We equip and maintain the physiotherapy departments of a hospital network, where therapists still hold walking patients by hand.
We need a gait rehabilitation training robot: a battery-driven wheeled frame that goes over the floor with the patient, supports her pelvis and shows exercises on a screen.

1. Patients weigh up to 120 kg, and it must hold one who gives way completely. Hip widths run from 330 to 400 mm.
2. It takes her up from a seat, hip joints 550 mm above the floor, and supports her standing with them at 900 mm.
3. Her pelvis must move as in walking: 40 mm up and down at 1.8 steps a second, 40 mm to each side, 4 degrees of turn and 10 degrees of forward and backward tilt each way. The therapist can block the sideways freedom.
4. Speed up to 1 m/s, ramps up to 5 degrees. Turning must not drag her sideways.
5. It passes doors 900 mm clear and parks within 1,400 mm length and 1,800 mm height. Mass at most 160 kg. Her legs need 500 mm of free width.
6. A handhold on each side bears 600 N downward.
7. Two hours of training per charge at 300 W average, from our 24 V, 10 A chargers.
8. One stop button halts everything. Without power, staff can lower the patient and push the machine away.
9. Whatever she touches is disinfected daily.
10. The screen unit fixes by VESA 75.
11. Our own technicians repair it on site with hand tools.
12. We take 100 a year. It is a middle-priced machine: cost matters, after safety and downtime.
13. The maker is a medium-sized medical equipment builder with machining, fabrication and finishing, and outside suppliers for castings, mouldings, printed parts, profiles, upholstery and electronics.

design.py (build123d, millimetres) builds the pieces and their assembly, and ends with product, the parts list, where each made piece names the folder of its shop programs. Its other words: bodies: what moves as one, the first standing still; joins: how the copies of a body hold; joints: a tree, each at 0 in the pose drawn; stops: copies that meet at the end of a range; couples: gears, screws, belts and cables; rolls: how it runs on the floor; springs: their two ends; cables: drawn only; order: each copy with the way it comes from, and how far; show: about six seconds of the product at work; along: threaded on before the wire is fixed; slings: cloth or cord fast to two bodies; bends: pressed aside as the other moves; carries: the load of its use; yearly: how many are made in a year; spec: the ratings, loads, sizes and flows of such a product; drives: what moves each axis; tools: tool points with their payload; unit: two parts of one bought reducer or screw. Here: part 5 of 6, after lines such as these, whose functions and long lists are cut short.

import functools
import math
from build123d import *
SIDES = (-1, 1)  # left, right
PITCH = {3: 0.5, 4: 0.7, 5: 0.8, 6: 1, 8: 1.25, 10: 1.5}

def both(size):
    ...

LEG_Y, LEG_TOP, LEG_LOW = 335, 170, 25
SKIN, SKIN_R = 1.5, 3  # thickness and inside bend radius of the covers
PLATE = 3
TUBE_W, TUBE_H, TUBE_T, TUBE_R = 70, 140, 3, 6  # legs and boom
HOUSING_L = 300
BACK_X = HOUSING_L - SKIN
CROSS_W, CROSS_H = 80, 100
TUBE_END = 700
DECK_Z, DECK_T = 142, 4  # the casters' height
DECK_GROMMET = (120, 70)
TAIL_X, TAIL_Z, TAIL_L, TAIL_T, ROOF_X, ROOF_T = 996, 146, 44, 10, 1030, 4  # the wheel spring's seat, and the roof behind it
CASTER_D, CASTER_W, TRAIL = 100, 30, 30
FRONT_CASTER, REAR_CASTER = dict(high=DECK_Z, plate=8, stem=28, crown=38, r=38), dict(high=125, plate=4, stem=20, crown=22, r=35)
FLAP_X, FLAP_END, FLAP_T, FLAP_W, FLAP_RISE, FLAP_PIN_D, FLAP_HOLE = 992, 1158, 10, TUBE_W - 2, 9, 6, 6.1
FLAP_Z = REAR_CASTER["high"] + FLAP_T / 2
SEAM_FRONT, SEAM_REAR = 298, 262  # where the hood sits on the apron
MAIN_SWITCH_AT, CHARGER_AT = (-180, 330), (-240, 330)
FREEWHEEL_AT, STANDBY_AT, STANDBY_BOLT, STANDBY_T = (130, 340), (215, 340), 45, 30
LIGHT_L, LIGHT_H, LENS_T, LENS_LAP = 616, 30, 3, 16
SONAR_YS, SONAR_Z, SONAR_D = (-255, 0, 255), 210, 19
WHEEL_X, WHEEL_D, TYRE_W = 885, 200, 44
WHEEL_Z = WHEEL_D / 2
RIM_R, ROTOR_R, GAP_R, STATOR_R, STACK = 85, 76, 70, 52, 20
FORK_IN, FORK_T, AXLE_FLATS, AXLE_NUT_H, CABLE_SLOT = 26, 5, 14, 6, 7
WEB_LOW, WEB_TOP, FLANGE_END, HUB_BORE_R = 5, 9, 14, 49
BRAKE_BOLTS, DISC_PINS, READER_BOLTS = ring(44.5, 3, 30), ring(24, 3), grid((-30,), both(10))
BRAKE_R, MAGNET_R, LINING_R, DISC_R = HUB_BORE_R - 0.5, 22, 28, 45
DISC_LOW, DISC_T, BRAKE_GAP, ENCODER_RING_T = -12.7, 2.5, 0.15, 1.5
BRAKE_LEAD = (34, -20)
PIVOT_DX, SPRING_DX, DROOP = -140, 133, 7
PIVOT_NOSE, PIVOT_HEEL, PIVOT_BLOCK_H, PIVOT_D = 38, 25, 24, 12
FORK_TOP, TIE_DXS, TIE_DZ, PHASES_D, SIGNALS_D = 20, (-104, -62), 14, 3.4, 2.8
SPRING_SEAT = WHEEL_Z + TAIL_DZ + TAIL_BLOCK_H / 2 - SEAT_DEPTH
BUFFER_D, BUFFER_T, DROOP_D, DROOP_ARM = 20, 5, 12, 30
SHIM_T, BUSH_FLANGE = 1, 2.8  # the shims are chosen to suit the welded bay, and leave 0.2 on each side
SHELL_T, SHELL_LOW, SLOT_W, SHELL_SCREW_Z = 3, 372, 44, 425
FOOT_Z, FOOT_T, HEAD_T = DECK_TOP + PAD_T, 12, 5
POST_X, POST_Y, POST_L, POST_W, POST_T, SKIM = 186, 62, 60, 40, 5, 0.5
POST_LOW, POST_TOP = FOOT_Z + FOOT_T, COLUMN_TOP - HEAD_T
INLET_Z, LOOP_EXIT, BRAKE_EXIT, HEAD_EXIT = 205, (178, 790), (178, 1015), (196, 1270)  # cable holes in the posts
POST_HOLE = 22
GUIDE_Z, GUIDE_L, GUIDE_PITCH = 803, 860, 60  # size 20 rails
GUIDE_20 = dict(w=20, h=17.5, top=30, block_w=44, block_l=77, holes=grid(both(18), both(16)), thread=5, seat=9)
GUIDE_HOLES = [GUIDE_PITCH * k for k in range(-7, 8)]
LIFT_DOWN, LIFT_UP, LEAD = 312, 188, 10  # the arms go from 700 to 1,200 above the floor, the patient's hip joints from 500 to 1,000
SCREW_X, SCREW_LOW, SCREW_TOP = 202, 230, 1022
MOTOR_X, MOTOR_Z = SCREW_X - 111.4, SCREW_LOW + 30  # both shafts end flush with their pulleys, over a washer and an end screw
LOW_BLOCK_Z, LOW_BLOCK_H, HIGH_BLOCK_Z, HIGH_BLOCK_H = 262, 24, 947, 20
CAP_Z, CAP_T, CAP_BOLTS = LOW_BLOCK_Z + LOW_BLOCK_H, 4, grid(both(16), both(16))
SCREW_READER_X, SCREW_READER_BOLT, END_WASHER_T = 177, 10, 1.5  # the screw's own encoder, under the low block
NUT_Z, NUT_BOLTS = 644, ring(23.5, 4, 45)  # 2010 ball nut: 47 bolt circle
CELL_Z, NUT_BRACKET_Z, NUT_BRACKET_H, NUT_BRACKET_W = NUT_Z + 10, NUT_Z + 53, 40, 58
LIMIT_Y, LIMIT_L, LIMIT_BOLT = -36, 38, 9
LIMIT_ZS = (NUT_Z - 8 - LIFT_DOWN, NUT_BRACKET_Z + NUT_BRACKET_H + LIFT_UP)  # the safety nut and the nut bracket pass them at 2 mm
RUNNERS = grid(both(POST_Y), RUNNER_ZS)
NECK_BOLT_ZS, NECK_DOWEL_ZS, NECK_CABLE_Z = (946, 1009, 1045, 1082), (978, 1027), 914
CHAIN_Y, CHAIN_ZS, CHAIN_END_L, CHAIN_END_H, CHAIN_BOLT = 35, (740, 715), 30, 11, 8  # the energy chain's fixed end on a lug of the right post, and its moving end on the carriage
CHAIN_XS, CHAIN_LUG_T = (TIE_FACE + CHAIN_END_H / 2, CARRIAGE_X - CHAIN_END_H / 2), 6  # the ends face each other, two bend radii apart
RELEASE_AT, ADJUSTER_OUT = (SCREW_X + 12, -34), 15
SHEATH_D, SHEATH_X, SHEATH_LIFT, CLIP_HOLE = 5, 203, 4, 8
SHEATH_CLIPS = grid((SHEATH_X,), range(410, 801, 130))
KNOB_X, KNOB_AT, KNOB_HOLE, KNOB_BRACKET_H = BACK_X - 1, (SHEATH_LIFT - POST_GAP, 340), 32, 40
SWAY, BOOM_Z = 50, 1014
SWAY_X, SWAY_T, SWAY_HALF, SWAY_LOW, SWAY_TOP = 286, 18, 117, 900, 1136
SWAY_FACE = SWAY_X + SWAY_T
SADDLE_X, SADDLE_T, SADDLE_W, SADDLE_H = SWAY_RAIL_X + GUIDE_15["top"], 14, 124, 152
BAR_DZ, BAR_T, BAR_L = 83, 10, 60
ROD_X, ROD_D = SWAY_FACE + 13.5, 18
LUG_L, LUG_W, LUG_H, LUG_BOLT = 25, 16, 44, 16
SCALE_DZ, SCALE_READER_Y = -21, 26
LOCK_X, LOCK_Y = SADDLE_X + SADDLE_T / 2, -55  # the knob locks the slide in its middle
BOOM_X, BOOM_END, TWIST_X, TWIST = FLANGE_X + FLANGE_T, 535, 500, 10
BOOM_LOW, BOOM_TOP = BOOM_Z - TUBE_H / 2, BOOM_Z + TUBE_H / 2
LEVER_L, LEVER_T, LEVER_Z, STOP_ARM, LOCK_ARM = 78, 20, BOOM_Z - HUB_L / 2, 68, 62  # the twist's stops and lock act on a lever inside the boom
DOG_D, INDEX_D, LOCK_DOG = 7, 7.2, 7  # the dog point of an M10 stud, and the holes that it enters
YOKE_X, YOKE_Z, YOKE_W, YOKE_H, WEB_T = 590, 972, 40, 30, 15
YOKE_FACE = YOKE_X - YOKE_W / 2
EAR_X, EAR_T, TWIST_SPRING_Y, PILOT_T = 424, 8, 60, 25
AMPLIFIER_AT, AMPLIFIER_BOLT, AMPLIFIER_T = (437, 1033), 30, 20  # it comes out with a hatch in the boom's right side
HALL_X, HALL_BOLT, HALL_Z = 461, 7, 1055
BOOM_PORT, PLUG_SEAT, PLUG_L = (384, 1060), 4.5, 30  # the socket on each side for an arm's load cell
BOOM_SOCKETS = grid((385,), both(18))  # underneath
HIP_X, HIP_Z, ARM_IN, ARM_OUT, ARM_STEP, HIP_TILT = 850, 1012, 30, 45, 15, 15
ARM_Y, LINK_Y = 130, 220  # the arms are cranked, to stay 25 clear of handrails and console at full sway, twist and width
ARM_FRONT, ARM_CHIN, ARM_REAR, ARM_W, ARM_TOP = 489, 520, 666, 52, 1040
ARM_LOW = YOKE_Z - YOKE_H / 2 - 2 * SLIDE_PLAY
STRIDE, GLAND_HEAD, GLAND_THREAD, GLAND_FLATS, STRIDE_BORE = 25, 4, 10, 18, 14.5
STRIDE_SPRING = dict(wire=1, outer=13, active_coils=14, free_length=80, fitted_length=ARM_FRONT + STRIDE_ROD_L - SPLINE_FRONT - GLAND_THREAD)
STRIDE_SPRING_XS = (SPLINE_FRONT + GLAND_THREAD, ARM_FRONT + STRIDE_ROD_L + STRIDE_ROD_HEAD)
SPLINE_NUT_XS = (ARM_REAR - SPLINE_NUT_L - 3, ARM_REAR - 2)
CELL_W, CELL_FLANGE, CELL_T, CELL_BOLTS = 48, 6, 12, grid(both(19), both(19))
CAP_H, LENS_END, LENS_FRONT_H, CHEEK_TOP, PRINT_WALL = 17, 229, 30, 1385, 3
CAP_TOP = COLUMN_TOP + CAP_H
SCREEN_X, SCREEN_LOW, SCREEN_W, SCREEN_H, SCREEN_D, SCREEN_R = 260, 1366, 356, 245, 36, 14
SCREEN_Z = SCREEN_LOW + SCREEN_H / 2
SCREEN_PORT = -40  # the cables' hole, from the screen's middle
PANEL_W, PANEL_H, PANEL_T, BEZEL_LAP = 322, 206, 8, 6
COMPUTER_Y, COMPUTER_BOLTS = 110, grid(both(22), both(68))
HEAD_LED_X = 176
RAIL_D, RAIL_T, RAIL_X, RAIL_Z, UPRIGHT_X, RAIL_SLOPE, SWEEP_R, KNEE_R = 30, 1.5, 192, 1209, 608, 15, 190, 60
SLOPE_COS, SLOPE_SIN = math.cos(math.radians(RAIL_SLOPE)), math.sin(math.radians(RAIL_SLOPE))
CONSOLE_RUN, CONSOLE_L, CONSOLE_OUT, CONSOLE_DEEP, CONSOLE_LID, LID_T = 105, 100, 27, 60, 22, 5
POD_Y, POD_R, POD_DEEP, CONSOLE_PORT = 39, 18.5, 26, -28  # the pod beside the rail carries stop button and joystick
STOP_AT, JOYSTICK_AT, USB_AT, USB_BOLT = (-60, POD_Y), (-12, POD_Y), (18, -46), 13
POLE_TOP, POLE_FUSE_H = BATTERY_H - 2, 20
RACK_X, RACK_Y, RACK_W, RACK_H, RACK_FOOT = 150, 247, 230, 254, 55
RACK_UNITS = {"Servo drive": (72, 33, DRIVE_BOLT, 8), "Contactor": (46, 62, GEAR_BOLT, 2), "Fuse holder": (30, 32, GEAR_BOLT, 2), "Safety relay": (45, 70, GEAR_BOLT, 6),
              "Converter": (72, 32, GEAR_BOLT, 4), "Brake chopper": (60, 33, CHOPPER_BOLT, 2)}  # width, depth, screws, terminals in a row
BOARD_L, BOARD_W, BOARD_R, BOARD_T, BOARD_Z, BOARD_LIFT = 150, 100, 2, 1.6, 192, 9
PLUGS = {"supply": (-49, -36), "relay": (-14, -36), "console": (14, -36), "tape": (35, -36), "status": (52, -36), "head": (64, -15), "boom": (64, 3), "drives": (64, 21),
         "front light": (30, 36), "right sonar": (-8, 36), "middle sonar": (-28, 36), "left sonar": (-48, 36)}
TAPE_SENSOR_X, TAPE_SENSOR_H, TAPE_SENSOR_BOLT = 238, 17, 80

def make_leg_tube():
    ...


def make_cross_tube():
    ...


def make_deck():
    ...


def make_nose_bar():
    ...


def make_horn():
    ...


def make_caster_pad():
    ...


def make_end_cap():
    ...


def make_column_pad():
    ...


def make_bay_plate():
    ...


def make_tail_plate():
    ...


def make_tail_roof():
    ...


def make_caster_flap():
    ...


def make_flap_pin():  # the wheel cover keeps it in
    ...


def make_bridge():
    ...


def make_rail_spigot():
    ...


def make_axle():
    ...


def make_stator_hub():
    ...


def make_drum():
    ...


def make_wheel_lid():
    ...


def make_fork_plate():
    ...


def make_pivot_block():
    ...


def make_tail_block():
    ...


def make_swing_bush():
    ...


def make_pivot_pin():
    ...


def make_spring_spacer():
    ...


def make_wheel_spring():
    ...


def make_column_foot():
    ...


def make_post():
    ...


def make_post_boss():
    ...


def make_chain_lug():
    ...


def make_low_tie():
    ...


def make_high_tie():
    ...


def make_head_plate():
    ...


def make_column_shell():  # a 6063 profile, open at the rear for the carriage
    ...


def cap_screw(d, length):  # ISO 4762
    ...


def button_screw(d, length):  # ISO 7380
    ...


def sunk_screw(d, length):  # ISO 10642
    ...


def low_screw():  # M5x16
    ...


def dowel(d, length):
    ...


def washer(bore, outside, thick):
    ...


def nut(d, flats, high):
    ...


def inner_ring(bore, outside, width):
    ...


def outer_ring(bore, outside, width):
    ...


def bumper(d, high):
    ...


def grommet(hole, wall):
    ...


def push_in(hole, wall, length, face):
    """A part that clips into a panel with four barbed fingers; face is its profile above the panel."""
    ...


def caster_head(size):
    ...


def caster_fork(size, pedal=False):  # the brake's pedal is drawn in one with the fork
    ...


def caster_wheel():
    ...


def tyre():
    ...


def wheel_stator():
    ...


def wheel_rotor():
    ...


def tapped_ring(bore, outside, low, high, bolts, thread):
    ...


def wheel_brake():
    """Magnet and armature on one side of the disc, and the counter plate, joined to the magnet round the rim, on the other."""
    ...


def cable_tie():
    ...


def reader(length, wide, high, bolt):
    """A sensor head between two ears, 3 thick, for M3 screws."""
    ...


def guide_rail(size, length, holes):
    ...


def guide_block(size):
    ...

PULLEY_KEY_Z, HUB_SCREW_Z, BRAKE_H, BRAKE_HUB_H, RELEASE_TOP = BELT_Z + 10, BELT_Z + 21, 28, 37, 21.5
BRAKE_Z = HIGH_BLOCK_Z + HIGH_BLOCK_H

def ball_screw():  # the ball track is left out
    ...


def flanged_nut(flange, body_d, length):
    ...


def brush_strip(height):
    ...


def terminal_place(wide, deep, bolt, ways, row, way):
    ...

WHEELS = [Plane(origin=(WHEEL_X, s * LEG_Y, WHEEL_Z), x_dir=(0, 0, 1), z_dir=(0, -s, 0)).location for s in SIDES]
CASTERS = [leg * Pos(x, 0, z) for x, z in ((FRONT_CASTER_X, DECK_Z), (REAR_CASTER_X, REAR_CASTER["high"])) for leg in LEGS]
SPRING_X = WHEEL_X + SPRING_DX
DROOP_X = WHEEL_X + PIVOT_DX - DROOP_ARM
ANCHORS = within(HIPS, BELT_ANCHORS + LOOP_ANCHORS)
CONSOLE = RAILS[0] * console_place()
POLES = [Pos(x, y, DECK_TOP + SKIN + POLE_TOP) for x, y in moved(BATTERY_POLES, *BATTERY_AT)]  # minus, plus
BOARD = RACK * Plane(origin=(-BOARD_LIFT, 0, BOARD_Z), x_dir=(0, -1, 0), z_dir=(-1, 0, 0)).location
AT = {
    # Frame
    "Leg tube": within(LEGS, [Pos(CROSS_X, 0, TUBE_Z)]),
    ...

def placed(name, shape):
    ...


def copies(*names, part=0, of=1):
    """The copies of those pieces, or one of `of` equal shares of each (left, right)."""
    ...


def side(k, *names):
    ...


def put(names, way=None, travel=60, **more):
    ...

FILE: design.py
def home(names, travel=40, sense=1):
    """Steps for screws, pins and bushes, each of which comes in along its own axis."""
    ways = {}
    for name in names:
        piece, number = name.rsplit("-", 1)
        axis = Plane(AT[piece][int(number) - 1]).z_dir * sense
        ways.setdefault(tuple(round(v, 5) + 0.0 for v in axis), []).append(name)
    return [put(same, way, travel) for way, same in ways.items()]


def screws(*names, travel=40):
    return home(copies(*names), travel)


def built(name, steps, way=None, travel=60, **more):
    return [{"group": name, "steps": steps}, put(f"@{name}", way, travel, **more)]


def joined(how, firsts, seconds):
    """Joins each of the firsts to its share of the seconds, or the other way round."""
    count = max(len(firsts), len(seconds))
    return [[firsts[k * len(firsts) // count], seconds[k * len(seconds) // count], how] for k in range(count)]


def join(how, first, *seconds):
    return [pair for second in seconds for pair in joined(how, copies(first), copies(second))]


FRONT, REAR, LEFT, RIGHT, ABOVE, BELOW = (-1, 0, 0), (1, 0, 0), (0, -1, 0), (0, 1, 0), (0, 0, 1), (0, 0, -1)
HANDS = ("left", "right")
OUTBOARD, INBOARD = (LEFT, RIGHT), (RIGHT, LEFT)
CASTER_NAMES = [(f"{end.lower()} {hand}", end, k) for end in ("Front", "Rear") for k, hand in enumerate(HANDS)]

BELT_STOPS = side(0, "Strap stop")[:4] + side(1, "Strap stop")[:4]
LOCKED = -360 * LOCK_DOG / PITCH[10]  # the twist lock's knob is home, its dog point 6 deep in the lever

BODIES = {
    "frame": [],
    "ball screw": copies("Ball screw", "Thrust bearing inner", "Top bearing inner", "Lock nut", "Screw key", "Screw pulley", "Lift brake hub", "Overspeed rotor", "Screw encoder ring")
    + copies("Hub set screw")[:2] + copies("End washer")[:2] + copies("End screw")[:2],
    "lift rotor": copies("Lift motor shaft", "Motor key", "Motor pulley") + copies("Hub set screw", "End washer", "End screw")[2::3],
    "carriage": copies("Carriage", "Lift runner", "Runner screw", "Ball nut", "Safety nut", "Lift cell", "Nut bracket", "Nut screw", "Cell screw", "Nut bracket screw", "Neck block", "Neck dowel",
                       "Neck bolt", "Sway plate", "Sway rail", "Sway rail screw", "Sway bar", "Damper bar", "Sway bar screw", "Sway end", "Sway end screw", "Sway rod", "Sway rod screw", "Sway spring", "Sway stop",
                       "Sway scale", "Sway bellows", "Sway damper") + side(1, "Chain end", "Chain screw"),
    "sway lock": copies("Sway lock"),
    "boom": copies("Sway runner", "Saddle", "Saddle screw", "Spring lug", "Lug screw", "Sway reader", "Sway reader screw", "Boom flange", "Flange screw", "Boom", "Doubler", "Spring ear",
                   "Amplifier", "Amplifier screw", "Boom hatch", "Hatch screw", "Boom socket", "Boom plug", "Twist sensor", "Twist sensor screw", "Kingpin", "Kingpin nut", "Kingpin spacer",
                   "Twist bearing cone", "Twist spring", "Twist stop") + copies("Spring pilot")[:2],
    "twist lock": copies("Twist lock"),
    "yoke": copies("Yoke hub", "Yoke web", "Twist lever", "Cross bar", "Bar end", "Twist bearing cup", "Twist magnet", "Arm stop") + copies("Spring pilot")[2:],
}
JOINTS = [
    {"name": "lift", "type": "slide", "on": "frame", "moves": "carriage", "at": [SCREW_X, 0, NUT_Z], "axis": ABOVE, "range": [-LIFT_DOWN, LIFT_UP]},
    {"name": "ball screw", "type": "hinge", "on": "frame", "moves": "ball screw", "at": [SCREW_X, 0, CAP_Z], "axis": ABOVE},
    {"name": "lift rotor", "type": "hinge", "on": "frame", "moves": "lift rotor", "at": [MOTOR_X, 0, MOTOR_Z], "axis": ABOVE},
    {"name": "sway", "type": "slide", "on": "carriage", "moves": "boom", "at": [SADDLE_X, 0, BOOM_Z], "axis": RIGHT, "range": list(both(SWAY))},
    {"name": "sway lock", "type": "screw", "on": "carriage", "moves": "sway lock", "at": [LOCK_X, LOCK_Y, BOOM_Z + BAR_DZ], "axis": ABOVE, "pitch": PITCH[10], "range": [-240, 3000], "comes_out": True},
    {"name": "twist", "type": "hinge", "on": "boom", "moves": "yoke", "at": [TWIST_X, 0, BOOM_Z], "axis": ABOVE, "range": list(both(TWIST))},
    {"name": "twist lock", "type": "screw", "on": "boom", "moves": "twist lock", "at": [TWIST_X - LOCK_ARM, 0, BOOM_LOW], "axis": BELOW, "pitch": PITCH[10], "range": [LOCKED, 3000], "comes_out": True},
]
STOPS = [
    {"joint": "sway lock", "at": -240, "between": ["Sway lock-1", "Saddle-1"]},
    *({"joint": "sway", "at": s * SWAY, "between": ["Saddle-1", f"Sway stop-{k + 1}"]} for k, s in enumerate(SIDES)),
    *({"joint": "twist", "at": -s * TWIST, "between": ["Twist lever-1", f"Twist stop-{k + 1}"]} for k, s in enumerate(SIDES)),
    {"joint": "twist lock", "at": LOCKED, "between": ["Twist lock-1", "Doubler-1"]},
]
SPRINGS = []
for k, (s, hand) in enumerate(zip(SIDES, HANDS)):
    BODIES[f"{hand} flap"] = side(k, "Caster flap", "Flap screw", "Rear caster head")
    JOINTS.append({"name": f"{hand} flap", "type": "hinge", "on": "frame", "moves": f"{hand} flap", "at": [FLAP_X, s * LEG_Y, FLAP_Z], "axis": LEFT, "range": [0, FLAP_RISE]})
    STOPS += [{"joint": f"{hand} flap", "at": at, "between": [f"Caster flap-{k + 1}", side(k, stop)[1]]} for at, stop in ((0, "Flap pin"), (FLAP_RISE, "Flap stop"))]
for name, end, k in CASTER_NAMES:
    pivot, carrier = (CASTERS[k].position, "frame") if end == "Front" else (CASTERS[k + 2].position, f"{HANDS[k]} flap")
    BODIES[f"{name} fork"], BODIES[f"{name} caster"] = side(k, f"{end} caster fork"), side(k, f"{end} caster wheel")
    JOINTS += [
        {"name": f"{name} swivel", "type": "hinge", "on": carrier, "moves": f"{name} fork", "at": list(pivot), "axis": ABOVE},
        {"name": f"{name} caster", "type": "hinge", "on": f"{name} fork", "moves": f"{name} caster", "at": [pivot.X + TRAIL, pivot.Y, CASTER_D / 2], "axis": LEFT},
    ]
for k, (s, hand) in enumerate(zip(SIDES, HANDS)):
    leg, arm = s * LEG_Y, s * ARM_Y
    BODIES[f"{hand} swing arm"] = side(k, "Fork plate", "Pivot block", "Tail block", "Fork screw", "Cable tie", "Pivot pin", "Pivot screw", "Axle", "Axle nut", "Stator hub", "Hub screw", "Wheel stator", "Wheel brake",
                                       "Wheel brake screw", "Encoder head", "Encoder screw", "Wheel bearing inner")
    BODIES[f"{hand} wheel"] = side(k, "Drum", "Wheel lid", "Lid screw", "Tyre", "Wheel rotor", "Brake disc", "Disc pin", "Encoder ring", "Wheel bearing outer")
    BODIES[f"{hand} arm"] = side(k, "Arm block", "Arm cap", "Arm cap screw", "Spline nut", "Spline set screw", "Arm cell", "Arm cell screw", "Stride rod", "Stride spring", "Arm bellows")
    BODIES[f"{hand} crank"] = side(k, "Spline shaft", "Stride gland", "Arm crank", "Crank screw", "Crank pin", "Hip link", "Link screw", "Hip bush")
    BODIES[f"{hand} clamp"] = side(k, "Arm clamp")
    BODIES[f"{hand} hip"] = side(k, "Hip pin", "Hip plate", "Hip stop", "Hip washer", "Hip screw", "Hip pad", "Strap buckle", "Buckle screw", "Belt half", "Thigh strap", "Thigh cuff", "Strap stop")
    JOINTS += [
        {"name": f"{hand} swing", "type": "hinge", "on": "frame", "moves": f"{hand} swing arm", "at": [WHEEL_X + PIVOT_DX, leg, WHEEL_Z], "axis": LEFT, "range": [-DROOP, 0]},  # it drops only in a dip
        {"name": f"{hand} wheel", "type": "hinge", "on": f"{hand} swing arm", "moves": f"{hand} wheel", "at": [WHEEL_X, leg, WHEEL_Z], "axis": LEFT},
        {"name": f"{hand} width", "type": "slide", "on": "yoke", "moves": f"{hand} arm", "at": [YOKE_X, arm, YOKE_Z], "axis": OUTBOARD[k], "range": [-ARM_IN, ARM_OUT],
         "after": {f"{hand} clamp": 1320}, "holds_by": [f"Arm clamp-{k + 1}", "Cross bar-1"]},
        {"name": f"{hand} clamp", "type": "screw", "on": f"{hand} arm", "moves": f"{hand} clamp", "at": [YOKE_X, arm, ARM_LOW], "axis": BELOW, "pitch": PITCH[10], "range": [0, 3000], "comes_out": True},
        {"name": f"{hand} stride", "type": "slide", "on": f"{hand} arm", "moves": f"{hand} crank", "at": [SPLINE_NUT_XS[0], arm, HIP_Z], "axis": REAR, "range": list(both(STRIDE))},
        {"name": f"{hand} hip", "type": "hinge", "on": f"{hand} crank", "moves": f"{hand} hip", "at": [HIP_X, s * LINK_Y, HIP_Z], "axis": RIGHT, "range": list(both(HIP_TILT)), "holds_by": "load"},  # the pelvis tilts it
    ]
    STOPS += [
        {"joint": f"{hand} swing", "at": 0, "between": [f"Tail block-{k + 1}", f"Bump stop-{k + 1}"]},
        {"joint": f"{hand} swing", "at": -DROOP, "between": [f"Pivot block-{k + 1}", f"Droop stop-{k + 1}"]},
        {"joint": f"{hand} clamp", "at": 0, "between": [f"Arm clamp-{k + 1}", "Cross bar-1"]},
        *({"joint": f"{hand} stride", "at": at, "between": [f"Stride gland-{k + 1}", stop]} for at, stop in zip(both(STRIDE), side(k, "Arm cell", "Stride rod"))),
        *({"joint": f"{hand} width", "at": at, "between": [f"Arm block-{k + 1}", stop]} for at, stop in zip((-ARM_IN, ARM_OUT), side(k, "Arm stop", "Bar end"))),
        *({"joint": f"{hand} hip", "at": at, "between": [f"Hip stop-{k + 1}", f"Hip link-{k + 1}"]} for at in both(HIP_TILT)),
    ]
    SPRINGS += [
        {"copy": f"Wheel spring-{k + 1}", "from": ["frame", [SPRING_X, leg, TAIL_Z]], "to": [f"{hand} swing arm", [SPRING_X, leg, SPRING_SEAT]]},
        {"copy": f"Sway spring-{k + 1}", "from": ["carriage", [ROD_X, s * SWAY_HALF, BOOM_Z]], "to": ["boom", [ROD_X, s * LUG_W / 2, BOOM_Z]]},
        {"copy": f"Twist spring-{k + 1}", "from": ["boom", [EAR_X + EAR_T + PILOT_T, s * TWIST_SPRING_Y, YOKE_Z]], "to": ["yoke", [YOKE_FACE - PILOT_T, s * TWIST_SPRING_Y, YOKE_Z]]},
        *({"copy": spring, "from": [f"{hand} {front}", [x, arm, HIP_Z]], "to": [f"{hand} {rear}", [x + STRIDE_SPRING["fitted_length"], arm, HIP_Z]]}
          for spring, x, (front, rear) in zip(side(k, "Stride spring"), STRIDE_SPRING_XS, (("crank", "arm"), ("arm", "crank")))),
    ]
BODIES["left hip"] += copies("Buckle", "Belt pad")

# All screws of wheels, swing arms, lift and pelvic support get a medium thread locker.
JOINS = [
    # MAG welds of frame, spine, boom and yoke; the hood and the hip plates are TIG welded, the tongues spot welded
    *join("weld", "Leg tube", "Cross tube", "End cap", "Horn", "Bay plate", "Rail spigot"), *join("weld", "Deck", "Cross tube", "Nose bar", "Horn", "Column pad"), *join("weld", "Caster pad", "Deck", "Horn"),
    *(pair for k in (0, 1) for plate in side(k, "Bay plate") for pair in joined("weld", [plate], side(k, "Tail plate", "Tail roof", "Bridge"))),
    *join("weld", "Post", "Column foot", "Post boss", "Low tie", "High tie", "Head plate"), ["Post-2", "Chain lug-1", "weld"],
    *join("weld", "Boom", "Boom flange", "Doubler", "Spring ear"), *join("weld", "Yoke web", "Yoke hub", "Cross bar"), *join("weld", "Twist lever", "Yoke hub"), *join("weld", "Bar end", "Cross bar"),
    *join("weld", "Hip pin", "Hip plate"), *join("weld", "Hood band", "Hood roof"), *join("weld", "Apron", "Tongue"),
    # pressed
    *join("press", "Swing bush", "Bay plate"), *join("press", "Disc pin", "Drum"),
    *(pair for k in (0, 1) for pair in joined("press", side(k, "Wheel bearing outer"), side(k, "Drum", "Wheel lid"))),
    *join("press", "Top bearing inner", "Ball screw"), *join("press", "Foot dowel", "Column pad"), *join("press", "Block dowel", "Low tie"), *join("press", "Neck dowel", "Carriage"),
    *join("press", "Twist bearing cup", "Yoke hub"), *join("press", "Hip bush", "Hip link"), *join("press", "Hip stop", "Hip pin"), *join("press", "Crank pin", "Spline shaft", "Arm crank"),
    *join("press", "Rack", "Standoff", "Rack nut"), *join("press", "Hood nut", "Hood band"), *join("press", "VESA nut", "Screen back"),
    *joined("press", copies("Spring pilot"), copies("Spring ear") + 2 * copies("Cross bar")),
    *join("press", "Console insert", "Console body"), ["Leg bush-1", "Leg tube-1", "press"],
    *([grommet, f"Post-{k}", "snap"] for grommet, k in zip(copies("Post grommet"), (1, 2, 1, 1, 2, 2))),
    *join("snap", "Head grommet", "Head plate"), *join("snap", "Deck grommet", "Deck"), *join("snap", "End plug", "End cap"), *join("snap", "Sonar", "Apron"), *joined("snap", copies("Sheath clip"), ["Post-1"]),
    # bonded, or stuck on with tape; lenses and bellows peel off for service
    *join("glue", "Tyre", "Drum"), *join("glue", "Wheel rotor", "Drum"), *join("glue", "Wheel stator", "Stator hub"), *join("glue", "Encoder ring", "Wheel lid"),
    *join("glue", "Screw encoder ring", "Screw pulley"),
    *join("glue", "Bump stop", "Spring spacer"), *joined("glue", copies("Droop stop"), copies("Bridge")[2::4]), *join("glue", "Flap stop", "Tail roof"),
    *joined("glue", copies("Lift buffer"), ["Bearing cap-1", "High block-1"]), *join("glue", "Column shell", "Left brush", "Right brush"),
    *join("glue", "Sway end", "Sway stop", "Sway bellows"), *join("glue", "Sway bellows", "Boom"), *join("glue", "Arm bellows", "Arm block", "Arm crank"),
    *join("glue", "Sway scale", "Sway plate"), *join("glue", "Twist magnet", "Yoke hub"), *join("glue", "Twist stop", "Boom"),
    *join("glue", "Hip pad", "Hip plate"), *join("glue", "Front lens", "Apron", "Front light"), *join("glue", "Rating plate", "Left leg cover"),
    *join("glue", "Column cap", "Status light", "Status lens"), *join("glue", "Touch panel", "Screen frame"), *joined("glue", copies("Grip"), copies("Left rail", "Right rail")),
    *join("glue", "Thigh cuff", "Thigh strap"), *joined("glue", copies("Belt pad"), side(0, "Belt half")),
    # webbing reeved round its buckles' bars
    *(pair for k in (0, 1) for pair in joined("linked", side(k, "Belt half") + 2 * side(k, "Thigh strap"), side(k, "Strap buckle"))), *joined("linked", side(0, "Belt half"), copies("Buckle")),

    # each tail's stop is box-stitched once the tail is through its buckle
    *joined("sew", BELT_STOPS, copies("Belt half")), *(pair for k in (0, 1) for pair in joined("sew", side(k, "Strap stop")[4:], side(k, "Thigh strap"))),
    # the ties of the wheel cables
    *joined("linked", copies("Cable tie"), copies("Fork plate")[1:3]),
]


def frame_steps():
    steps = [put("Cross tube-1"), *(put(f"Leg tube-{k + 1}", OUTBOARD[k]) for k in (0, 1)), put(copies("End cap"), FRONT), put("Deck-1", ABOVE), put("Nose bar-1", FRONT), put(copies("Column pad", "Caster pad"), ABOVE)]
    for k in (0, 1):
        left, right = side(k, "Bay plate")
        steps += [put(f"Horn-{k + 1}", OUTBOARD[k]), put(left, LEFT), put(right, RIGHT), put(side(k, "Tail plate", "Bridge", "Rail spigot"), ABOVE), put(side(k, "Tail roof"), ABOVE)]
    steps += [*screws("End plug"), put("Deck grommet-1", ABOVE, 20), *home(copies("Swing bush"), 20, -1), put(copies("Flap stop"), BELOW)]
    for k, hand in enumerate(HANDS):
        front, rear = (put(side(k, f"{end} caster head", f"{end} caster fork", f"{end} caster wheel"), BELOW) for end in ("Front", "Rear"))
        steps += [front, *built(f"{hand} flap", [put(side(k, "Caster flap")), rear, *home(side(k, "Flap screw"))], BELOW, 120), put(side(k, "Flap pin"), OUTBOARD[k], 90)]
    return steps + screws("Caster screw")


def wheel_steps(k):
    one, hand, inboard, outboard = functools.partial(side, k), HANDS[k], INBOARD[k], OUTBOARD[k]
    drum_bearing, lid_bearing = map(list, zip(one("Wheel bearing inner"), one("Wheel bearing outer")))
    drum = [put(one("Drum")), put(drum_bearing, inboard), *home(one("Disc pin")), put(one("Wheel rotor"), inboard), put(one("Tyre"), outboard)]
    lid = [put(one("Wheel lid")), put(lid_bearing, outboard), put(one("Encoder ring"), outboard)]
    wheel = [put(one("Axle")), put(one("Stator hub"), outboard), *home(one("Hub screw")), put(one("Wheel stator"), inboard), put(one("Wheel brake", "Brake disc"), outboard), *home(one("Wheel brake screw")),
             put(one("Encoder head"), inboard), *home(one("Encoder screw")), *built(f"{hand} drum", drum, outboard, 70), *built(f"{hand} lid", lid, inboard), *home(one("Lid screw")),
             put(one("Fork plate")[0], LEFT), put(one("Fork plate")[1], RIGHT), put(one("Pivot block", "Tail block"), ABOVE), *home(one("Fork screw", "Axle nut")), put(one("Cable tie"), in_place="tied")]
    return [put(one("Swing shim"), BELOW, 90), put(one("Pivot pin"), outboard, 90), put(one("Spring spacer"), BELOW, 120), *home(one("Spring bolt")), put(one("Bump stop", "Droop stop"), BELOW, 100),
            put(one("Wheel spring"), BELOW, 120), *built(f"{hand} wheel drive", wheel, BELOW, 200), *home(one("Pivot screw"), 70)]


def column_steps():
    thrust = [list(pair) for pair in zip(copies("Thrust bearing inner"), copies("Thrust bearing outer"))]
    shaft_end = lambda k: [*home([f"End washer-{k}"]), *home([f"End screw-{k}"])]
    low = [put("Low block-1"), put(thrust[1], ABOVE), put(thrust[0], ABOVE), put("Bearing cap-1", ABOVE), *screws("Bearing cap screw"), put("Lift buffer-1", ABOVE)]
    nut = [put("Lift cell-1"), put("Nut bracket-1", ABOVE), *screws("Cell screw", travel=60)]
    high = [put("High block-1"), *built("adjuster", [put("Release adjuster-1"), put("Adjuster nut-1", ABOVE, 20)], BELOW, 30)]
    spindle = [put(copies("Ball screw", "Ball nut", "Safety nut")), *built("nut bracket", nut, ABOVE, 230), *screws("Nut screw"), *built("thrust block", low, BELOW, 100), put("Lock nut-1", BELOW),
               *screws("Screw encoder head"), *screws("Screw encoder screw"), put("Lift buffer-2", ABOVE, 110), put(copies("Top bearing inner", "Top bearing outer"), ABOVE, 90),
               *built("top block", high, ABOVE, 100), put(copies("Screw key"), REAR, 20), *built("screw pulley", [put("Screw pulley-1"), put("Screw encoder ring-1", ABOVE, 20)], BELOW), *shaft_end(1),
               put(copies("Lift brake", "Lift brake hub"), ABOVE), *home(copies("Hub set screw")[:2]), put("Release nipple-1", ABOVE, 20), put("Overspeed drum-1", ABOVE),
               *screws("Lift brake screw", travel=70), put("Overspeed rotor-1", ABOVE), *shaft_end(2)]
    motor = [put(copies("Lift motor", "Lift motor shaft")), put("Motor key-1", REAR, 20), put("Motor pulley-1", BELOW), *home(copies("Hub set screw")[2:]), *shaft_end(3)]
    knob = [put("Knob bracket-1"), *screws("Lowering knob", travel=60), *home(copies("Panel nut")[5:], 50)]
    steps = [put("Column foot-1"), put(copies("Post"), ABOVE), put(copies("Low tie", "High tie", "Chain lug"), FRONT), *screws("Post boss"), put("Head plate-1", ABOVE),
             *screws("Post grommet", "Head grommet", "Sheath clip", travel=15), *screws("Block dowel"), *home(side(0, "Chain end")), *home(side(0, "Chain screw")),
             put(copies("Limit switch"), REAR, 100), *screws("Limit screw", travel=70), put(copies("Lift rail"), REAR), *screws("Lift rail screw")]
    for level in (1, 0):  # the blocks slide on over the rails' lower ends
        drop = GUIDE_Z - GUIDE_L / 2 - GUIDE_20["block_l"] / 2 - 5 - RUNNERS[level][1]
        steps.append(put(copies("Lift runner")[level::2], path=[[0, 0, drop], [80, 0, 0]]))
    # The release cable is laid, set and tried here, while the column is still open.
    return steps + [*built("spindle", spindle, REAR, 130), *screws("Block screw", travel=80),
                    put("Motor bracket-1", FRONT), *screws("Bracket screw"), *built("lift motor", motor, ABOVE, 120), put("Timing belt-1", in_place="wound"), *screws("Motor screw"),
                    *built("carriage", [put("Carriage-1"), *home(side(1, "Chain end")), *home(side(1, "Chain screw"))], REAR), *screws("Runner screw"), *screws("Nut bracket screw", travel=50),
                    *built("lowering knob", knob, REAR, 140), *screws("Knob bracket screw")]


def arm_steps(k):
    one, hand, inboard = functools.partial(side, k), HANDS[k], INBOARD[k]
    hip = [put(one("Hip plate")), put(one("Hip pin"), OUTBOARD[k]), *home(one("Hip stop")), *home(one("Strap buckle"), 20), *home(one("Buckle screw"), 15), put(one("Hip pad"), inboard),
           put(one("Thigh strap"), in_place="threaded"), *home(one("Strap stop")[4:], 60), put(one("Thigh cuff"), list(-Plane(ANCHORS[4 * k + 3]).x_dir), 30)]
    front_spring, rear_spring = one("Stride spring")
    rod = [put(one("Stride rod")), put(front_spring, FRONT, 120), put(one("Stride gland"), FRONT, 90), put(one("Arm cell"), FRONT)]
    spline = [put(one("Spline nut", "Spline shaft")), put(rear_spring, FRONT, 130), *built(f"{hand} rod", rod, FRONT, 80)]
    arm = [put(one("Arm block")), *built(f"{hand} spline", spline, FRONT, 260), *home(one("Arm cell screw", "Spline set screw")), put(one("Arm bellows"), REAR, 80), put(one("Arm crank"), REAR),
           *home(one("Crank pin"), 50), *home(one("Crank screw")), put(one("Hip link"), OUTBOARD[k]), *home(one("Link screw")), put(one("Hip bush"), inboard),
           *built(f"{hand} hip", hip, inboard), *home(one("Hip washer")), *home(one("Hip screw"))]
    return [*built(f"{hand} arm", arm, way=ABOVE), put(one("Arm cap"), BELOW), *home(one("Arm cap screw", "Arm clamp"))]


def pelvis_steps():
    slide = [put("Sway plate-1"), put(copies("Sway rail"), REAR), *screws("Sway rail screw"), put("Sway scale-1", REAR), put(copies("Sway bar", "Damper bar"), REAR), *screws("Sway bar screw")]
    saddle = [put("Saddle-1"), put(copies("Spring lug", "Sway reader"), FRONT), *screws("Lug screw", "Sway reader screw")]
    boom = [put("Boom flange-1"), put("Boom-1", REAR), put("Doubler-1", BELOW), *(put(f"Spring ear-{k + 1}", OUTBOARD[k]) for k in (0, 1)),
            put("Twist sensor-1", REAR, 120), *screws("Twist sensor screw", "Boom socket"), put(copies("Twist stop"), REAR, 130), *home(copies("Spring pilot")[:2])]
    hatch = [put("Boom hatch-1"), put("Amplifier-1", LEFT), *screws("Amplifier screw")]  # the leads inside the boom are plugged in as it goes on
    cups = [list(pair) for pair in zip(copies("Twist bearing cup"), copies("Twist bearing cone"))]
    yoke = [put("Yoke web-1"), put("Yoke hub-1", FRONT), put("Twist lever-1", FRONT), put("Cross bar-1", BELOW), *screws("Bar end"), put(cups[0], BELOW), put(cups[1], ABOVE), put("Twist magnet-1", FRONT, 20),
            *home(copies("Spring pilot")[2:]), *screws("Arm stop")]
    steps = [*screws("Neck dowel", travel=60), put("Neck block-1", REAR), *built("sway slide", slide, REAR), *screws("Neck bolt", travel=80),
             put(copies("Sway runner")[:2], LEFT, 130), put(copies("Sway runner")[2:], RIGHT, 130), *built("saddle", saddle, REAR, 80), *screws("Saddle screw"), put("Sway rod-1", LEFT, 250)]
    for k in (0, 1):
        steps += [put(f"Sway spring-{k + 1}", OUTBOARD[k], 120), *built(f"{HANDS[k]} sway end", [put(f"Sway end-{k + 1}"), put(f"Sway stop-{k + 1}", INBOARD[k])], OUTBOARD[k])]
    return steps + [*screws("Sway end screw", "Sway rod screw", "Sway lock", "Sway damper"), *built("boom", boom, REAR), *screws("Flange screw"), put(copies("Sway bellows"), ABOVE, 150),
                    *built("hatch", hatch, RIGHT), *screws("Hatch screw"), put(copies("Twist spring"), REAR), *built("yoke", yoke, REAR, 130),
                    put("Kingpin spacer-1", REAR, 160), put("Kingpin-1", ABOVE, 180), put("Kingpin nut-1", BELOW), *screws("Twist lock"), *arm_steps(0), *arm_steps(1), *screws("Boom plug", travel=15),
                    *screws("Buckle"), put(copies("Belt half"), in_place="threaded"), *home(BELT_STOPS, 60), *screws("Belt pad")]


def electrics_steps():
    rack = [put("Rack-1"), *screws("Rack nut", travel=20), *home(copies("Standoff"), 20, -1), put("Control board-1", FRONT), put(copies("Contactor", "Fuse holder", "Safety relay", "Converter"), FRONT), *screws("Board screw", "Gear screw")]
    return [*built("rack", rack, ABOVE, 100), *screws("Rack screw"), put(copies("Servo drive"), REAR), *screws("Drive screw"), put("Brake chopper-1", ABOVE), *screws("Chopper screw"),
            put("Battery tray-1", ABOVE), put("Battery-1", ABOVE), put("Battery strap-1", ABOVE, 190), *screws("Strap screw", "Pole fuse"), *screws("Pole screw"), put("Tape sensor-1", BELOW), *screws("Tape sensor screw")]


def cover_steps():
    apron = [put("Apron-1"), *(put(f"Tongue-{k + 1}", INBOARD[k]) for k in (0, 1)), *screws("Sonar"), put("Front lens-1", REAR), put("Front light-1", REAR)]
    hood = [put("Hood band-1"), put("Hood roof-1", ABOVE, 130), *screws("Hood nut", travel=20)]
    back = [put("Back panel-1"), *screws("Main switch", "Charging socket", "Freewheel switch", travel=60), *home(copies("Panel nut")[:3], 50),
            put("Standby battery-1", FRONT), *screws("Standby screw")]
    return [put(copies("Left leg cover", "Right leg cover"), ABOVE, 160), put(copies("Wheel cover"), ABOVE, 190), *screws("Leg cover screw", "Wheel cover screw"), put(copies("Fender"), ABOVE),
            *screws("Fender screw", "Leg bush"), put("Rating plate-1", LEFT), put("Skirt-1", FRONT, 320), *screws("Skirt front screw", "Skirt side screw"), *built("apron", apron, FRONT, 320), *screws("Apron screw"),
            *built("hood", hood, path=[[0, 0, 150], [-340, 0, 0]]), *built("back panel", back, REAR), *screws("Back screw", "Hood screw")]


def head_steps():
    frame = [put("Screen frame-1"), put("Touch panel-1", FRONT)]
    screen = [put("Screen back-1"), *screws("VESA nut"), put("Computer-1", REAR), *screws("Computer screw"), *built("screen front", frame, REAR), *screws("Screen screw")]
    return [put("Screen stand-1", ABOVE), *screws("Stand screw"), put("Column cap-1", ABOVE, 240), *screws("Column cap screw", travel=80), put("Status light-1", ABOVE), *built("screen", screen, REAR),
            *screws("VESA screw"), put("Screen neck-1", FRONT, 120), *screws("Neck screw"), put("Status lens-1", FRONT, 100)]


def rail_steps():
    normal = list(Plane(CONSOLE).z_dir)
    steps = [*screws("Rail socket"), *screws("Socket bolt", travel=70)]
    for k, rail in enumerate(copies("Left rail", "Right rail")):
        steps += [*built(f"{HANDS[k]} rail", [put(rail), put(f"Grip-{k + 1}", along=rail)], OUTBOARD[k], 80), put(f"Foot socket-{k + 1}", along=rail)]
    body = [put("Console body-1"), *screws("Console insert"), put("USB socket-1", RIGHT, 20), *screws("USB screw")]
    lid = [put("Console lid-1"), *screws("Stop button", "Joystick", travel=60), *home(copies("Panel nut")[3:5], 50)]
    return steps + [*screws("Rail set screw"), *built("console", body, [-v for v in normal], 25), *built("console lid", lid, normal), *screws("Console screw", "Console pin screw", travel=50)]


ORDER = [
    *frame_steps(), *wheel_steps(0), *wheel_steps(1),
    *screws("Foot dowel"), *built("column", column_steps(), ABOVE), *screws("Foot bolt"),
    *built("column shell", [put("Column shell-1"), put(copies("Left brush", "Right brush"), FRONT, 20)], ABOVE, 950), *screws("Shell screw"),
    *electrics_steps(), *cover_steps(), *pelvis_steps(), *head_steps(), *rail_steps(),
]


# ======== Cables ========
RED, BLACK, ORANGE, YELLOW, SIGNAL = "#b3261e plastic", "black rubber", "#d9731a plastic", "#e2b81c plastic", "#55595c plastic"
LOW_ROW, TOP_ROW = -1, 1


def to(x=None, y=None, z=None):
    """The next corner of a run: what isn't named stays."""
    return lambda p: Vector(*(old if new is None else new for old, new in zip(p, (x, y, z))))


def run(body, start, *corners, frame=Pos()):
    points = [Vector(start)]
    for corner in corners:
        points.append(corner(points[-1]) if callable(corner) else Vector(corner))
    return body, [(frame * Pos(p)).position for p in points]


def cable(d, finish, *runs, bend=3.2):
    """Lays a cable along its runs, with bends of that many diameters; from one run to the next it hangs free."""
    through = []
    for body, points in runs:
        ways = [(b - a).normalized() for a, b in zip(points, points[1:])]
        marks = [(points[0], ways[0])]
        for corner, a, b in zip(points[1:], ways, ways[1:]):
            reach = bend * d * math.tan(math.radians(a.get_angle(b)) / 2)
            marks += [(corner - a * reach, a), (corner + b * reach, b)]
        marks.append((points[-1], ways[-1]))
        for k, (point, way) in enumerate(marks):
            if k == 0 or (point - marks[k - 1][0]).length > 0.5:
                through.append([body, [round(v, 2) for v in point], [round(v, 4) for v in way]])
    return {"d": d, "finish": finish, "through": through}


def fixed(d, finish, *corners, **frame):
    return cable(d, finish, run("frame", *corners, **frame))


def terminal(unit, row, way, copy=0):
    return (AT[unit][copy] * terminal_place(*RACK_UNITS[unit], -row if unit == "Servo drive" else row, way)).position


def plug(name):
    return (BOARD * Pos(*PLUGS[name], BOARD_T)).position


def into(end, x):
    """The last two corners to a terminal, plug or socket that is reached along x."""
    return (x, end.Y, end.Z), end


def power_cables():
    minus, plus = (pole.position for pole in POLES)
    switch, charger = (Vector(HOUSING_L - 38, *at) for at in (MAIN_SWITCH_AT, CHARGER_AT))
    drive, fuse, contactor, converter, chopper = (functools.partial(terminal, unit) for unit in ("Servo drive", "Fuse holder", "Contactor", "Converter", "Brake chopper"))
    links = ((0, 2.5, YELLOW, 190), (1, 3, SIGNAL, 197), (2, 5, BLACK, 205), (3, 5, RED, 215))  # torque off, CAN, minus and plus, from drive to drive
    return [
        fixed(5, RED, plus + (12, 12, POLE_FUSE_H), to(z=356), to(y=switch.Y), to(x=233), *into(switch + (0, 0, 4.5), 245)),
        fixed(5, RED, switch - (0, 0, 4.5), to(x=243), to(y=-110), to(z=285), to(y=122), to(z=fuse(TOP_ROW, 0).Z), to(x=68), *into(fuse(TOP_ROW, 0), 68)),
        fixed(5, RED, fuse(LOW_ROW, 0), to(x=72), *into(contactor(LOW_ROW, 0), 72)),
        fixed(5, RED, contactor(TOP_ROW, 0), to(x=79), to(y=drive(TOP_ROW, 3).Y, z=408), to(x=215), *into(drive(TOP_ROW, 3), 215)),
        fixed(5, BLACK, minus + (0, 5, 0), to(z=422), to(y=drive(TOP_ROW, 2).Y), to(x=205), *into(drive(TOP_ROW, 2), 205)),
        *(fixed(d, colour, drive(TOP_ROW, 7 - way, k), to(x=x), *into(drive(TOP_ROW, way, k + 1), x)) for k in (0, 1) for way, d, colour, x in links),
        *(fixed(4, colour, drive(TOP_ROW, way, 2), to(x=end.X), to(z=215), to(y=end.Y), end) for colour, way, end in ((RED, 4, chopper(TOP_ROW, 1)), (BLACK, 5, chopper(TOP_ROW, 0)))),
        fixed(3, RED, charger + (0, 4, 0), to(x=plus.X), to(y=plus.Y - 10)),
        fixed(3, BLACK, charger - (0, 4, 0), to(x=minus.X), to(y=minus.Y - 5), to(z=minus.Z)),
        fixed(3, RED, fuse(LOW_ROW, 1), to(x=105), to(z=158), to(y=converter(LOW_ROW, 0).Y), *into(converter(LOW_ROW, 0), 105)),
        fixed(3, BLACK, minus - (5, 0, 0), to(z=430), to(y=converter(TOP_ROW, 2).Y), *into(converter(TOP_ROW, 2), minus.X - 5)),
        fixed(4, SIGNAL, converter(TOP_ROW, 0), to(x=112), *into(plug("supply"), 112)),
        fixed(3, SIGNAL, plug("drives"), to(x=122), to(y=118), to(x=197), *into(drive(TOP_ROW, 1), 197)),
    ]


def stop_cables():
    """All that the safety relay watches and switches; the stop button's cable is among the console's, the lift brake's among the lift's."""
    relay, drive, edge = functools.partial(terminal, "Safety relay"), functools.partial(terminal, "Servo drive"), RACK_Y - RACK_W / 2 - 5
    charger, key_switch = (Vector(HOUSING_L - 38, *at) for at in (CHARGER_AT, FREEWHEEL_AT))
    coil = (AT["Contactor"][0] * Pos(0, 0, RACK_UNITS["Contactor"][1])).position

    def to_relay(x, row, way):
        return (to(x=x), to(y=relay(row, way).Y), *into(relay(row, way), x))

    return [
        fixed(4, SIGNAL, terminal("Converter", LOW_ROW, 1), to(x=70), *into(relay(LOW_ROW, 5), 70)),  # its supply
        fixed(4, SIGNAL, relay(TOP_ROW, 4), to(x=70), *into(plug("relay"), 70)),  # watchdog, reset and state
        fixed(3, SIGNAL, charger + (0, 0, 5), to(x=240), to(z=395), *to_relay(54, TOP_ROW, 0)),  # the charger's inhibit pin
        fixed(4, YELLOW, key_switch + (0, -4, 4), to(x=234), to(z=263), *to_relay(65, TOP_ROW, 1)),  # the key's contact in the stop loop, and the wheel brakes' feeds to the key
        fixed(3, YELLOW, relay(LOW_ROW, 0), to(x=74), to(z=coil.Z), *into(coil, 74)),  # the contactor's coil
        fixed(3, YELLOW, relay(LOW_ROW, 1), to(x=68), to(z=coil.Z), *into(coil - (0, 8, 0), 68)),  # its mirror contact
        fixed(2.5, YELLOW, drive(TOP_ROW, 0), to(x=190), to(y=edge - 2), to(z=280), *to_relay(71, TOP_ROW, 2)),  # both channels of the drives' torque off
        fixed(3, YELLOW, drive(LOW_ROW, 0), to(x=195), to(y=edge - 7), *to_relay(48, TOP_ROW, 3)),  # drive 1's brake output
        fixed(3, YELLOW, drive(LOW_ROW, 1, 1), to(x=190), to(z=241), to(y=edge), *to_relay(59, LOW_ROW, 4)),  # the wheel drives' brake outputs
    ]


def lift_cables():
    drive, socket = functools.partial(terminal, "Servo drive", LOW_ROW), Vector(MOTOR_X, 42, MOTOR_Z + 77)
    low, high = (Vector(LOOP_EXIT[0], LIMIT_Y, z - 14) for z in LIMIT_ZS)
    brake_y = -math.sqrt(30**2 - (SCREW_X - BRAKE_EXIT[0]) ** 2)
    return [
        fixed(6, ORANGE, socket + (5, 0, 0), to(y=100), to(z=drive(4).Z), to(x=222), *into(drive(4), 222)),
        fixed(5, SIGNAL, socket - (5, 0, 0), to(y=90), to(z=drive(5).Z), to(x=229), *into(drive(5), 229)),
        fixed(3, SIGNAL, (SCREW_READER_X, SCREW_READER_BOLT - 3.5, LOW_BLOCK_Z - 7.5), to(y=36), to(x=222), to(y=drive(3).Y), to(x=200, z=drive(3).Z), drive(3)),
        fixed(3, BLACK, terminal("Safety relay", LOW_ROW, 3), to(x=63), to(z=INLET_Z - 4), to(y=-POST_Y), to(x=BRAKE_EXIT[0] + 6), to(z=BRAKE_EXIT[1]), to(x=BRAKE_EXIT[0], y=-33),
              to(z=BRAKE_Z + 8), to(y=brake_y)),
        fixed(3, SIGNAL, drive(1), to(x=202), to(z=INLET_Z + 4), to(y=95), to(x=97), to(y=-POST_Y), to(x=high.X), to(z=LOOP_EXIT[1]), to(y=high.Y), high),
        fixed(3, SIGNAL, low, to(z=298), to(x=238), to(y=drive(2).Y), to(x=204), *into(drive(2), 204)),
    ]


def rescue_cables():
    """The lift brake's release cable; the standby battery's charging leads, and its way through the key switch to both wheel brakes."""
    drive, switch, standby = functools.partial(terminal, "Servo drive", LOW_ROW), Vector(HOUSING_L - 38, *FREEWHEEL_AT), Vector(BACK_X - STANDBY_T, *STANDBY_AT)
    sheath_end, clip_top = Vector(*RELEASE_AT, HIGH_BLOCK_Z - 8), SHEATH_CLIPS[-1][1]
    over_the_rack = (to(x=236), to(z=standby.Z), to(x=standby.X))
    return [
        fixed(1.6, "steel", (*RELEASE_AT, BRAKE_Z + RELEASE_TOP + 4), sheath_end),
        cable(SHEATH_D, BLACK, run("frame", sheath_end, to(z=clip_top + 100), (SHEATH_X, KNOB_AT[0], clip_top + 20), to(z=KNOB_AT[1]), to(x=KNOB_X - 38)), bend=10),
        fixed(2.5, RED, terminal("Fuse holder", TOP_ROW, 1), to(x=98), to(z=260), to(y=222, z=280), to(z=414), *over_the_rack),
        fixed(2.5, BLACK, terminal("Converter", TOP_ROW, 1), to(x=98), to(z=414), to(y=standby.Y + 10), *over_the_rack),
        *(fixed(2, colour, switch + (0, 4, dz), to(x=250), to(y=standby.Y - 25), to(x=standby.X)) for colour, dz in ((RED, 4), (BLACK, -4))),
        fixed(3, SIGNAL, switch + (0, -2, -4), to(x=250), to(z=drive(0, 1).Z), *into(drive(0, 1), 250)),
        fixed(2.5, SIGNAL, drive(7, 1), to(x=190), *into(drive(0, 2), 190)),
    ]


def wheel_cables(k):
    """Two cables, side by side: from the stator through the axle's groove, up the fork plate's slot, tied along its edge to the pivot, and forward through the leg."""
    s, arm, axle, lane = SIDES[k], f"{HANDS[k]} swing arm", WHEELS[k], FORK_IN + FORK_T / 2
    cables = [
        cable(2, BLACK, run(arm, (*BRAKE_LEAD, WEB_LOW), to(z=WEB_TOP + 2.5), to(x=51.2), frame=axle)),
        cable(2, SIGNAL, run(arm, (READER_BOLTS[0][0] - 7, 0, WEB_TOP + 2.5), to(x=-STATOR_R - 3), frame=axle)),
    ]
    for way, d, colour, aside, above in ((2, PHASES_D, ORANGE, SIGNALS_D / 2, 0), (3, SIGNALS_D, SIGNAL, -PHASES_D / 2, PHASES_D + 0.1)):
        edge, drive = FORK_TOP + above + d / 2 + 0.1, terminal("Servo drive", LOW_ROW, way, k + 1)
        on_arm = run(arm, (STATOR_R, s * aside, WEB_LOW + 1.8), to(x=1.6), to(z=lane), to(x=36 + above), to(x=edge, y=-s * (TIE_DXS[1] + 6)), to(y=-s * (TIE_DXS[0] - 4)), frame=axle)
        across_rear = (to(z=192 + above), to(x=272 + above), to(y=drive.Y), to(z=drive.Z)) if s < 0 else (to(z=drive.Z),)
        in_leg = run("frame", (DROOP_X + 14, s * (LEG_Y - lane), 133 + above), to(x=TUBE_END - 20), to(x=TUBE_END - 120, y=s * (LEG_Y - 17.5) + above, z=140 + above), to(x=300), to(x=250, z=156 + above),
                     to(x=200 - above), *across_rear, drive)
        cables.append(cable(d, colour, on_arm, in_leg))  # its in-line plug, in the mouth of the leg tube, is left out
    return cables


def pelvis_cables():
    """The boom's supply rolls in an energy chain between the posts, passes the neck, and hangs in a loop under the slide. All four leads to the boom are plugged in from outside."""
    (fixed_x, loop_x), loop_y, exit_z = CHAIN_XS, CHAIN_Y, LOOP_EXIT[1]
    (socket_x, left), (_, right) = BOOM_SOCKETS
    (amplifier_x, amplifier_z), amplifier_y = AMPLIFIER_AT, TUBE_W / 2 - AMPLIFIER_T
    cell_z, plug_end, socket_end = (CELL_Z + NUT_BRACKET_Z) / 2, PLUG_SEAT + PLUG_L, 8
    (fixed_low, fixed_top), (moving_low, moving_top) = ([z + dz for dz in both(CHAIN_END_L / 2)] for z in CHAIN_ZS)
    out_of_neck = (to(x=SWAY_FACE + 20), to(z=NECK_CABLE_Z - 30))
    under_boom = lambda y: run("boom", (socket_x, y, BOOM_LOW - 60), to(z=BOOM_LOW - plug_end))
    in_boom = lambda start, *corners: cable(3, SIGNAL, run("boom", start, *corners, to(y=amplifier_y)))
    cables = [
        fixed(4.6, BLACK, plug("boom"), to(x=122), to(y=POST_Y + 5.2), to(z=INLET_Z + 3.5), to(x=fixed_x), to(z=exit_z), to(y=loop_y), to(z=fixed_top)),
        cable(8, "black plastic", run("frame", (fixed_x, loop_y, fixed_low), to(z=moving_low - 20)), run("carriage", (loop_x, loop_y, moving_low - 20), to(z=moving_low))),
        cable(4.6, BLACK, run("carriage", (loop_x, loop_y, moving_top), to(z=NECK_CABLE_Z), to(y=2.8), *out_of_neck), under_boom(right)),
        cable(3, SIGNAL, run("carriage", (SCREW_X + 28, 0, cell_z), to(x=loop_x + 0.5), to(y=-loop_y), to(z=NECK_CABLE_Z), to(y=-4), *out_of_neck), under_boom(left)),
        in_boom((socket_x, left, BOOM_LOW + socket_end), to(z=amplifier_z - 20), to(x=amplifier_x - 20)),
        in_boom((socket_x, right, BOOM_LOW + socket_end), to(z=amplifier_z - 55), to(x=amplifier_x - 30, y=0), to(z=amplifier_z - 20)),
        in_boom((SADDLE_X, SCALE_READER_Y, BOOM_Z + SCALE_DZ), to(x=BOOM_X + 15), to(y=-6), to(z=amplifier_z), to(x=amplifier_x - 20)),
        in_boom((HALL_X - 8, -4, HALL_Z + 7), to(x=amplifier_x), to(z=amplifier_z)),
    ]
    for s, hand in zip(SIDES, HANDS):
        cables += [cable(3.5, BLACK, run(f"{hand} arm", (ARM_FRONT - CELL_T, s * ARM_Y, HIP_Z + 12), to(x=ARM_FRONT - 35), to(z=HIP_Z - 70)),
                         run("boom", (BOOM_PORT[0], s * 95, HIP_Z - 70), to(z=BOOM_PORT[1]), to(y=s * (TUBE_W / 2 + plug_end)))),
                   in_boom((BOOM_PORT[0], s * (TUBE_W / 2 - socket_end), BOOM_PORT[1]), to(y=s * 4), to(x=amplifier_x - 20 - 8 * s, z=amplifier_z + 15))]
    return cables


def head_cables():
    def to_computer(x, dz):
        return (to(x=x), to(z=HEAD_EXIT[1]), to(y=0), to(z=1362), to(x=x + 40, z=SCREEN_Z + SCREEN_PORT + dz), to(x=SCREEN_X + 14), to(y=COMPUTER_Y - 30))

    return [
        fixed(5, BLACK, terminal("Converter", TOP_ROW, 3), to(x=106), to(z=289), to(y=POST_Y + 5.2), to(z=INLET_Z - 3.5), *to_computer(HEAD_EXIT[0] + 4, -4)),
        fixed(4, SIGNAL, plug("head"), to(x=114), to(y=POST_Y - 5), to(z=INLET_Z - 3.5), *to_computer(HEAD_EXIT[0] - 3, 4)),
        fixed(3, SIGNAL, (SCREEN_X + 14, COMPUTER_Y - 30, SCREEN_Z + 20), to(y=COMPUTER_Y - 60), to(x=SCREEN_X + SCREEN_D - PRINT_WALL - PANEL_T)),
        *(fixed(1.4, colour, plug("status") + (0, d, 0), to(x=128 - d), to(y=POST_Y - 5 + d), to(z=INLET_Z + 3.5 + d), to(x=168 + d), to(z=1100), to(x=HEAD_LED_X + 1 + d, y=66.5, z=1250),
                to(z=CAP_TOP - 1.8), to(y=60)) for d, colour in zip(both(1.2), (BLACK, RED))),
    ]


def console_cables():
    """Stop loop and joystick run side by side through the left rail and the left leg; their plugs under the rail's foot are left out"""
    knee_z, cables = RAIL_Z - (UPRIGHT_X - RAIL_X) * SLOPE_SIN / SLOPE_COS, []
    relay = terminal("Safety relay", LOW_ROW, 2)
    ends = (((STOP_AT[0] + 10, POD_Y), POD_Y, -1, 28, relay), ((JOYSTICK_AT[0] - 8.7, POD_Y - 5), 26, 1, 34, plug("console")))
    for start, y, s, front, end in ends:
        _, inside = run("frame", (*start, s * 2.3), to(x=CONSOLE_PORT, y=y), to(y=s * 7.5), frame=CONSOLE)
        cables.append(fixed(4, (RED, SIGNAL)[s > 0], *inside, (UPRIGHT_X, s * 2.3 - LEG_Y, knee_z - 6), to(z=155), to(x=160), to(x=110, z=relay.Z), to(x=front), to(y=end.Y), *into(end, front)[end is relay :]))
    # The USB socket's cores go on in the joystick's cable, over the board and up the head's cable to the computer
    usb = fixed(3, BLACK, (USB_AT[0], 18 - CONSOLE_OUT, USB_AT[1]), to(y=5), (-6, 17, -22), (JOYSTICK_AT[0], POD_Y - 10, -10), frame=CONSOLE)
    return [*cables, usb]


def sensor_cables():
    light, tape = plug("front light"), plug("tape")
    return [
        *(fixed(3, SIGNAL, (18, y, SONAR_Z), to(x=x), to(z=plug(name).Z), *into(plug(name), x)[abs(y - plug(name).Y) < 1 :]) for y, x, name in zip(SONAR_YS, (30, 36, 42), ("left sonar", "middle sonar", "right sonar"))),
        *(fixed(1.8, colour, (SKIN + LENS_T + 8, light.Y + d, SEAM_FRONT + LIGHT_H / 2), to(x=44), *into(light + (0, d, 0), 44)) for d, colour in zip(both(1.2), (BLACK, RED))),
        fixed(4, SIGNAL, (TAPE_SENSOR_X - 12.5, DECK_GROMMET[1], DECK_Z - CROSS_H - 8), to(x=205), to(z=122), to(x=DECK_GROMMET[0]), to(z=170), to(x=52), *into(tape, 52)),
    ]

if __name__ == "__main__":
    assembly = Compound(children=[
        *placed("Leg tube", make_leg_tube()),  # Leg tube
        *placed("Cross tube", make_cross_tube()),  # Cross tube
        *placed("Deck", make_deck()),  # Deck
        *placed("Nose bar", make_nose_bar()),  # Nose bar
        *placed("Horn", make_horn()),  # Horn
        *placed("Caster pad", make_caster_pad()),  # Caster pad
        *placed("End cap", make_end_cap()),  # End cap
        *placed("Column pad", make_column_pad()),  # Column pad
        *placed("Bay plate", make_bay_plate()),  # Bay plate
        *placed("Tail plate", make_tail_plate()),  # Tail plate
        *placed("Tail roof", make_tail_roof()),  # Tail roof
        *placed("Bridge", make_bridge()),  # Bridge
        *placed("Rail spigot", make_rail_spigot()),  # Rail spigot
        *placed("End plug", push_in(16, PLATE, 8, [(14, 0), (14, 6, 2), (0, 6)])),  # End plug
        *placed("Deck grommet", grommet(12, DECK_T)),  # Deck grommet
        *placed("Front caster head", caster_head(FRONT_CASTER)),  # Front caster head
        *placed("Front caster fork", caster_fork(FRONT_CASTER, pedal=True)),  # Front caster fork
        *placed("Front caster wheel", caster_wheel()),  # Front caster wheel
        *placed("Rear caster head", caster_head(REAR_CASTER)),  # Rear caster head
        *placed("Rear caster fork", caster_fork(REAR_CASTER)),  # Rear caster fork
        *placed("Rear caster wheel", caster_wheel()),  # Rear caster wheel
        *placed("Caster screw", cap_screw(10, 25)),  # Caster screw
        *placed("Caster flap", make_caster_flap()),  # Caster flap
        *placed("Flap screw", sunk_screw(10, 20)),  # Flap screw
        *placed("Flap pin", make_flap_pin()),  # Flap pin
        *placed("Flap stop", bumper(BUFFER_D, BUFFER_T)),  # Flap stop
        *placed("Axle", make_axle()),  # Axle
        *placed("Stator hub", make_stator_hub()),  # Stator hub
        *placed("Drum", make_drum()),  # Drum
        *placed("Wheel lid", make_wheel_lid()),  # Wheel lid
        *placed("Tyre", tyre()),  # Tyre
        *placed("Wheel stator", wheel_stator()),  # Wheel stator
        *placed("Wheel rotor", wheel_rotor()),  # Wheel rotor
        *placed("Wheel brake", wheel_brake()),  # Wheel brake
        *placed("Brake disc", tapped_ring(36, 2 * DISC_R, DISC_LOW, DISC_LOW + DISC_T, DISC_PINS, 5.1)),  # Brake disc
        *placed("Encoder head", reader(28, 14, 4.5, 10)),  # Encoder head
        *placed("Encoder ring", washer(50, 70, ENCODER_RING_T)),  # Encoder ring
        *placed("Wheel bearing inner", inner_ring(20, 32, 7)),  # Wheel bearing inner
        *placed("Wheel bearing outer", outer_ring(20, 32, 7)),  # Wheel bearing outer
        *placed("Hub screw", cap_screw(4, 8)),  # Hub screw
        *placed("Wheel brake screw", button_screw(4, 10)),  # Wheel brake screw
        *placed("Disc pin", dowel(5, 10)),  # Disc pin
        *placed("Encoder screw", button_screw(3, 6)),  # Encoder screw
        *placed("Lid screw", button_screw(4, 12)),  # Lid screw
        *placed("Fork plate", make_fork_plate()),  # Fork plate
        *placed("Pivot block", make_pivot_block()),  # Pivot block
        *placed("Tail block", make_tail_block()),  # Tail block
        *placed("Fork screw", low_screw()),  # Fork screw
        *placed("Axle nut", nut(16, 22, AXLE_NUT_H)),  # Axle nut
        *placed("Cable tie", cable_tie()),  # Cable tie
        *placed("Swing bush", make_swing_bush()),  # Swing bush
        *placed("Swing shim", washer(PIVOT_D + 0.1, 18, SHIM_T)),  # Swing shim
        *placed("Pivot pin", make_pivot_pin()),  # Pivot pin
        *placed("Pivot screw", cap_screw(5, 16)),  # Pivot screw
        *placed("Wheel spring", make_wheel_spring()),  # Wheel spring
        *placed("Spring spacer", make_spring_spacer()),  # Spring spacer
        *placed("Bump stop", bumper(BUFFER_D, BUFFER_T)),  # Bump stop
        *placed("Droop stop", bumper(DROOP_D, BUFFER_T)),  # Droop stop
        *placed("Spring bolt", cap_screw(8, 25)),  # Spring bolt
        *placed("Column foot", make_column_foot()),  # Column foot
        *placed("Post", make_post()),  # Post
        *placed("Post boss", make_post_boss()),  # Post boss
        *placed("Low tie", make_low_tie()),  # Low tie
        *placed("High tie", make_high_tie()),  # High tie
        *placed("Chain lug", make_chain_lug()),  # Chain lug
        *placed("Head plate", make_head_plate()),  # Head plate
        *placed("Post grommet", grommet(POST_HOLE, POST_T)),  # Post grommet
        *placed("Head grommet", grommet(POST_HOLE, HEAD_T)),  # Head grommet
        *placed("Foot bolt", cap_screw(10, 25)),  # Foot bolt
        *placed("Foot dowel", dowel(8, 24)),  # Foot dowel

        *placed("Column shell", make_column_shell()),  # Column shell
        *placed("Shell screw", button_screw(10, 16)),  # Shell screw
        *placed("Left brush", mirror(brush_strip(POST_TOP - SHELL_LOW), Plane.XZ)),  # Left brush
        *placed("Right brush", brush_strip(POST_TOP - SHELL_LOW)),  # Right brush
        *placed("Lift rail", guide_rail(GUIDE_20, GUIDE_L, GUIDE_HOLES)),  # Lift rail
        *placed("Lift runner", guide_block(GUIDE_20)),  # Lift runner
        *placed("Lift rail screw", cap_screw(5, 16)),  # Lift rail screw
        *placed("Ball screw", ball_screw()),  # Ball screw
        *placed("Ball nut", flanged_nut(10, 36, 51)),  # Ball nut
        *placed("Safety nut", flanged_nut(8, 34, 20)),  # Safety nut
        *placed("Lift cell", tapped_ring(37, 56, 0, NUT_BRACKET_Z - CELL_Z, NUT_BOLTS, 6)),  # Lift cell
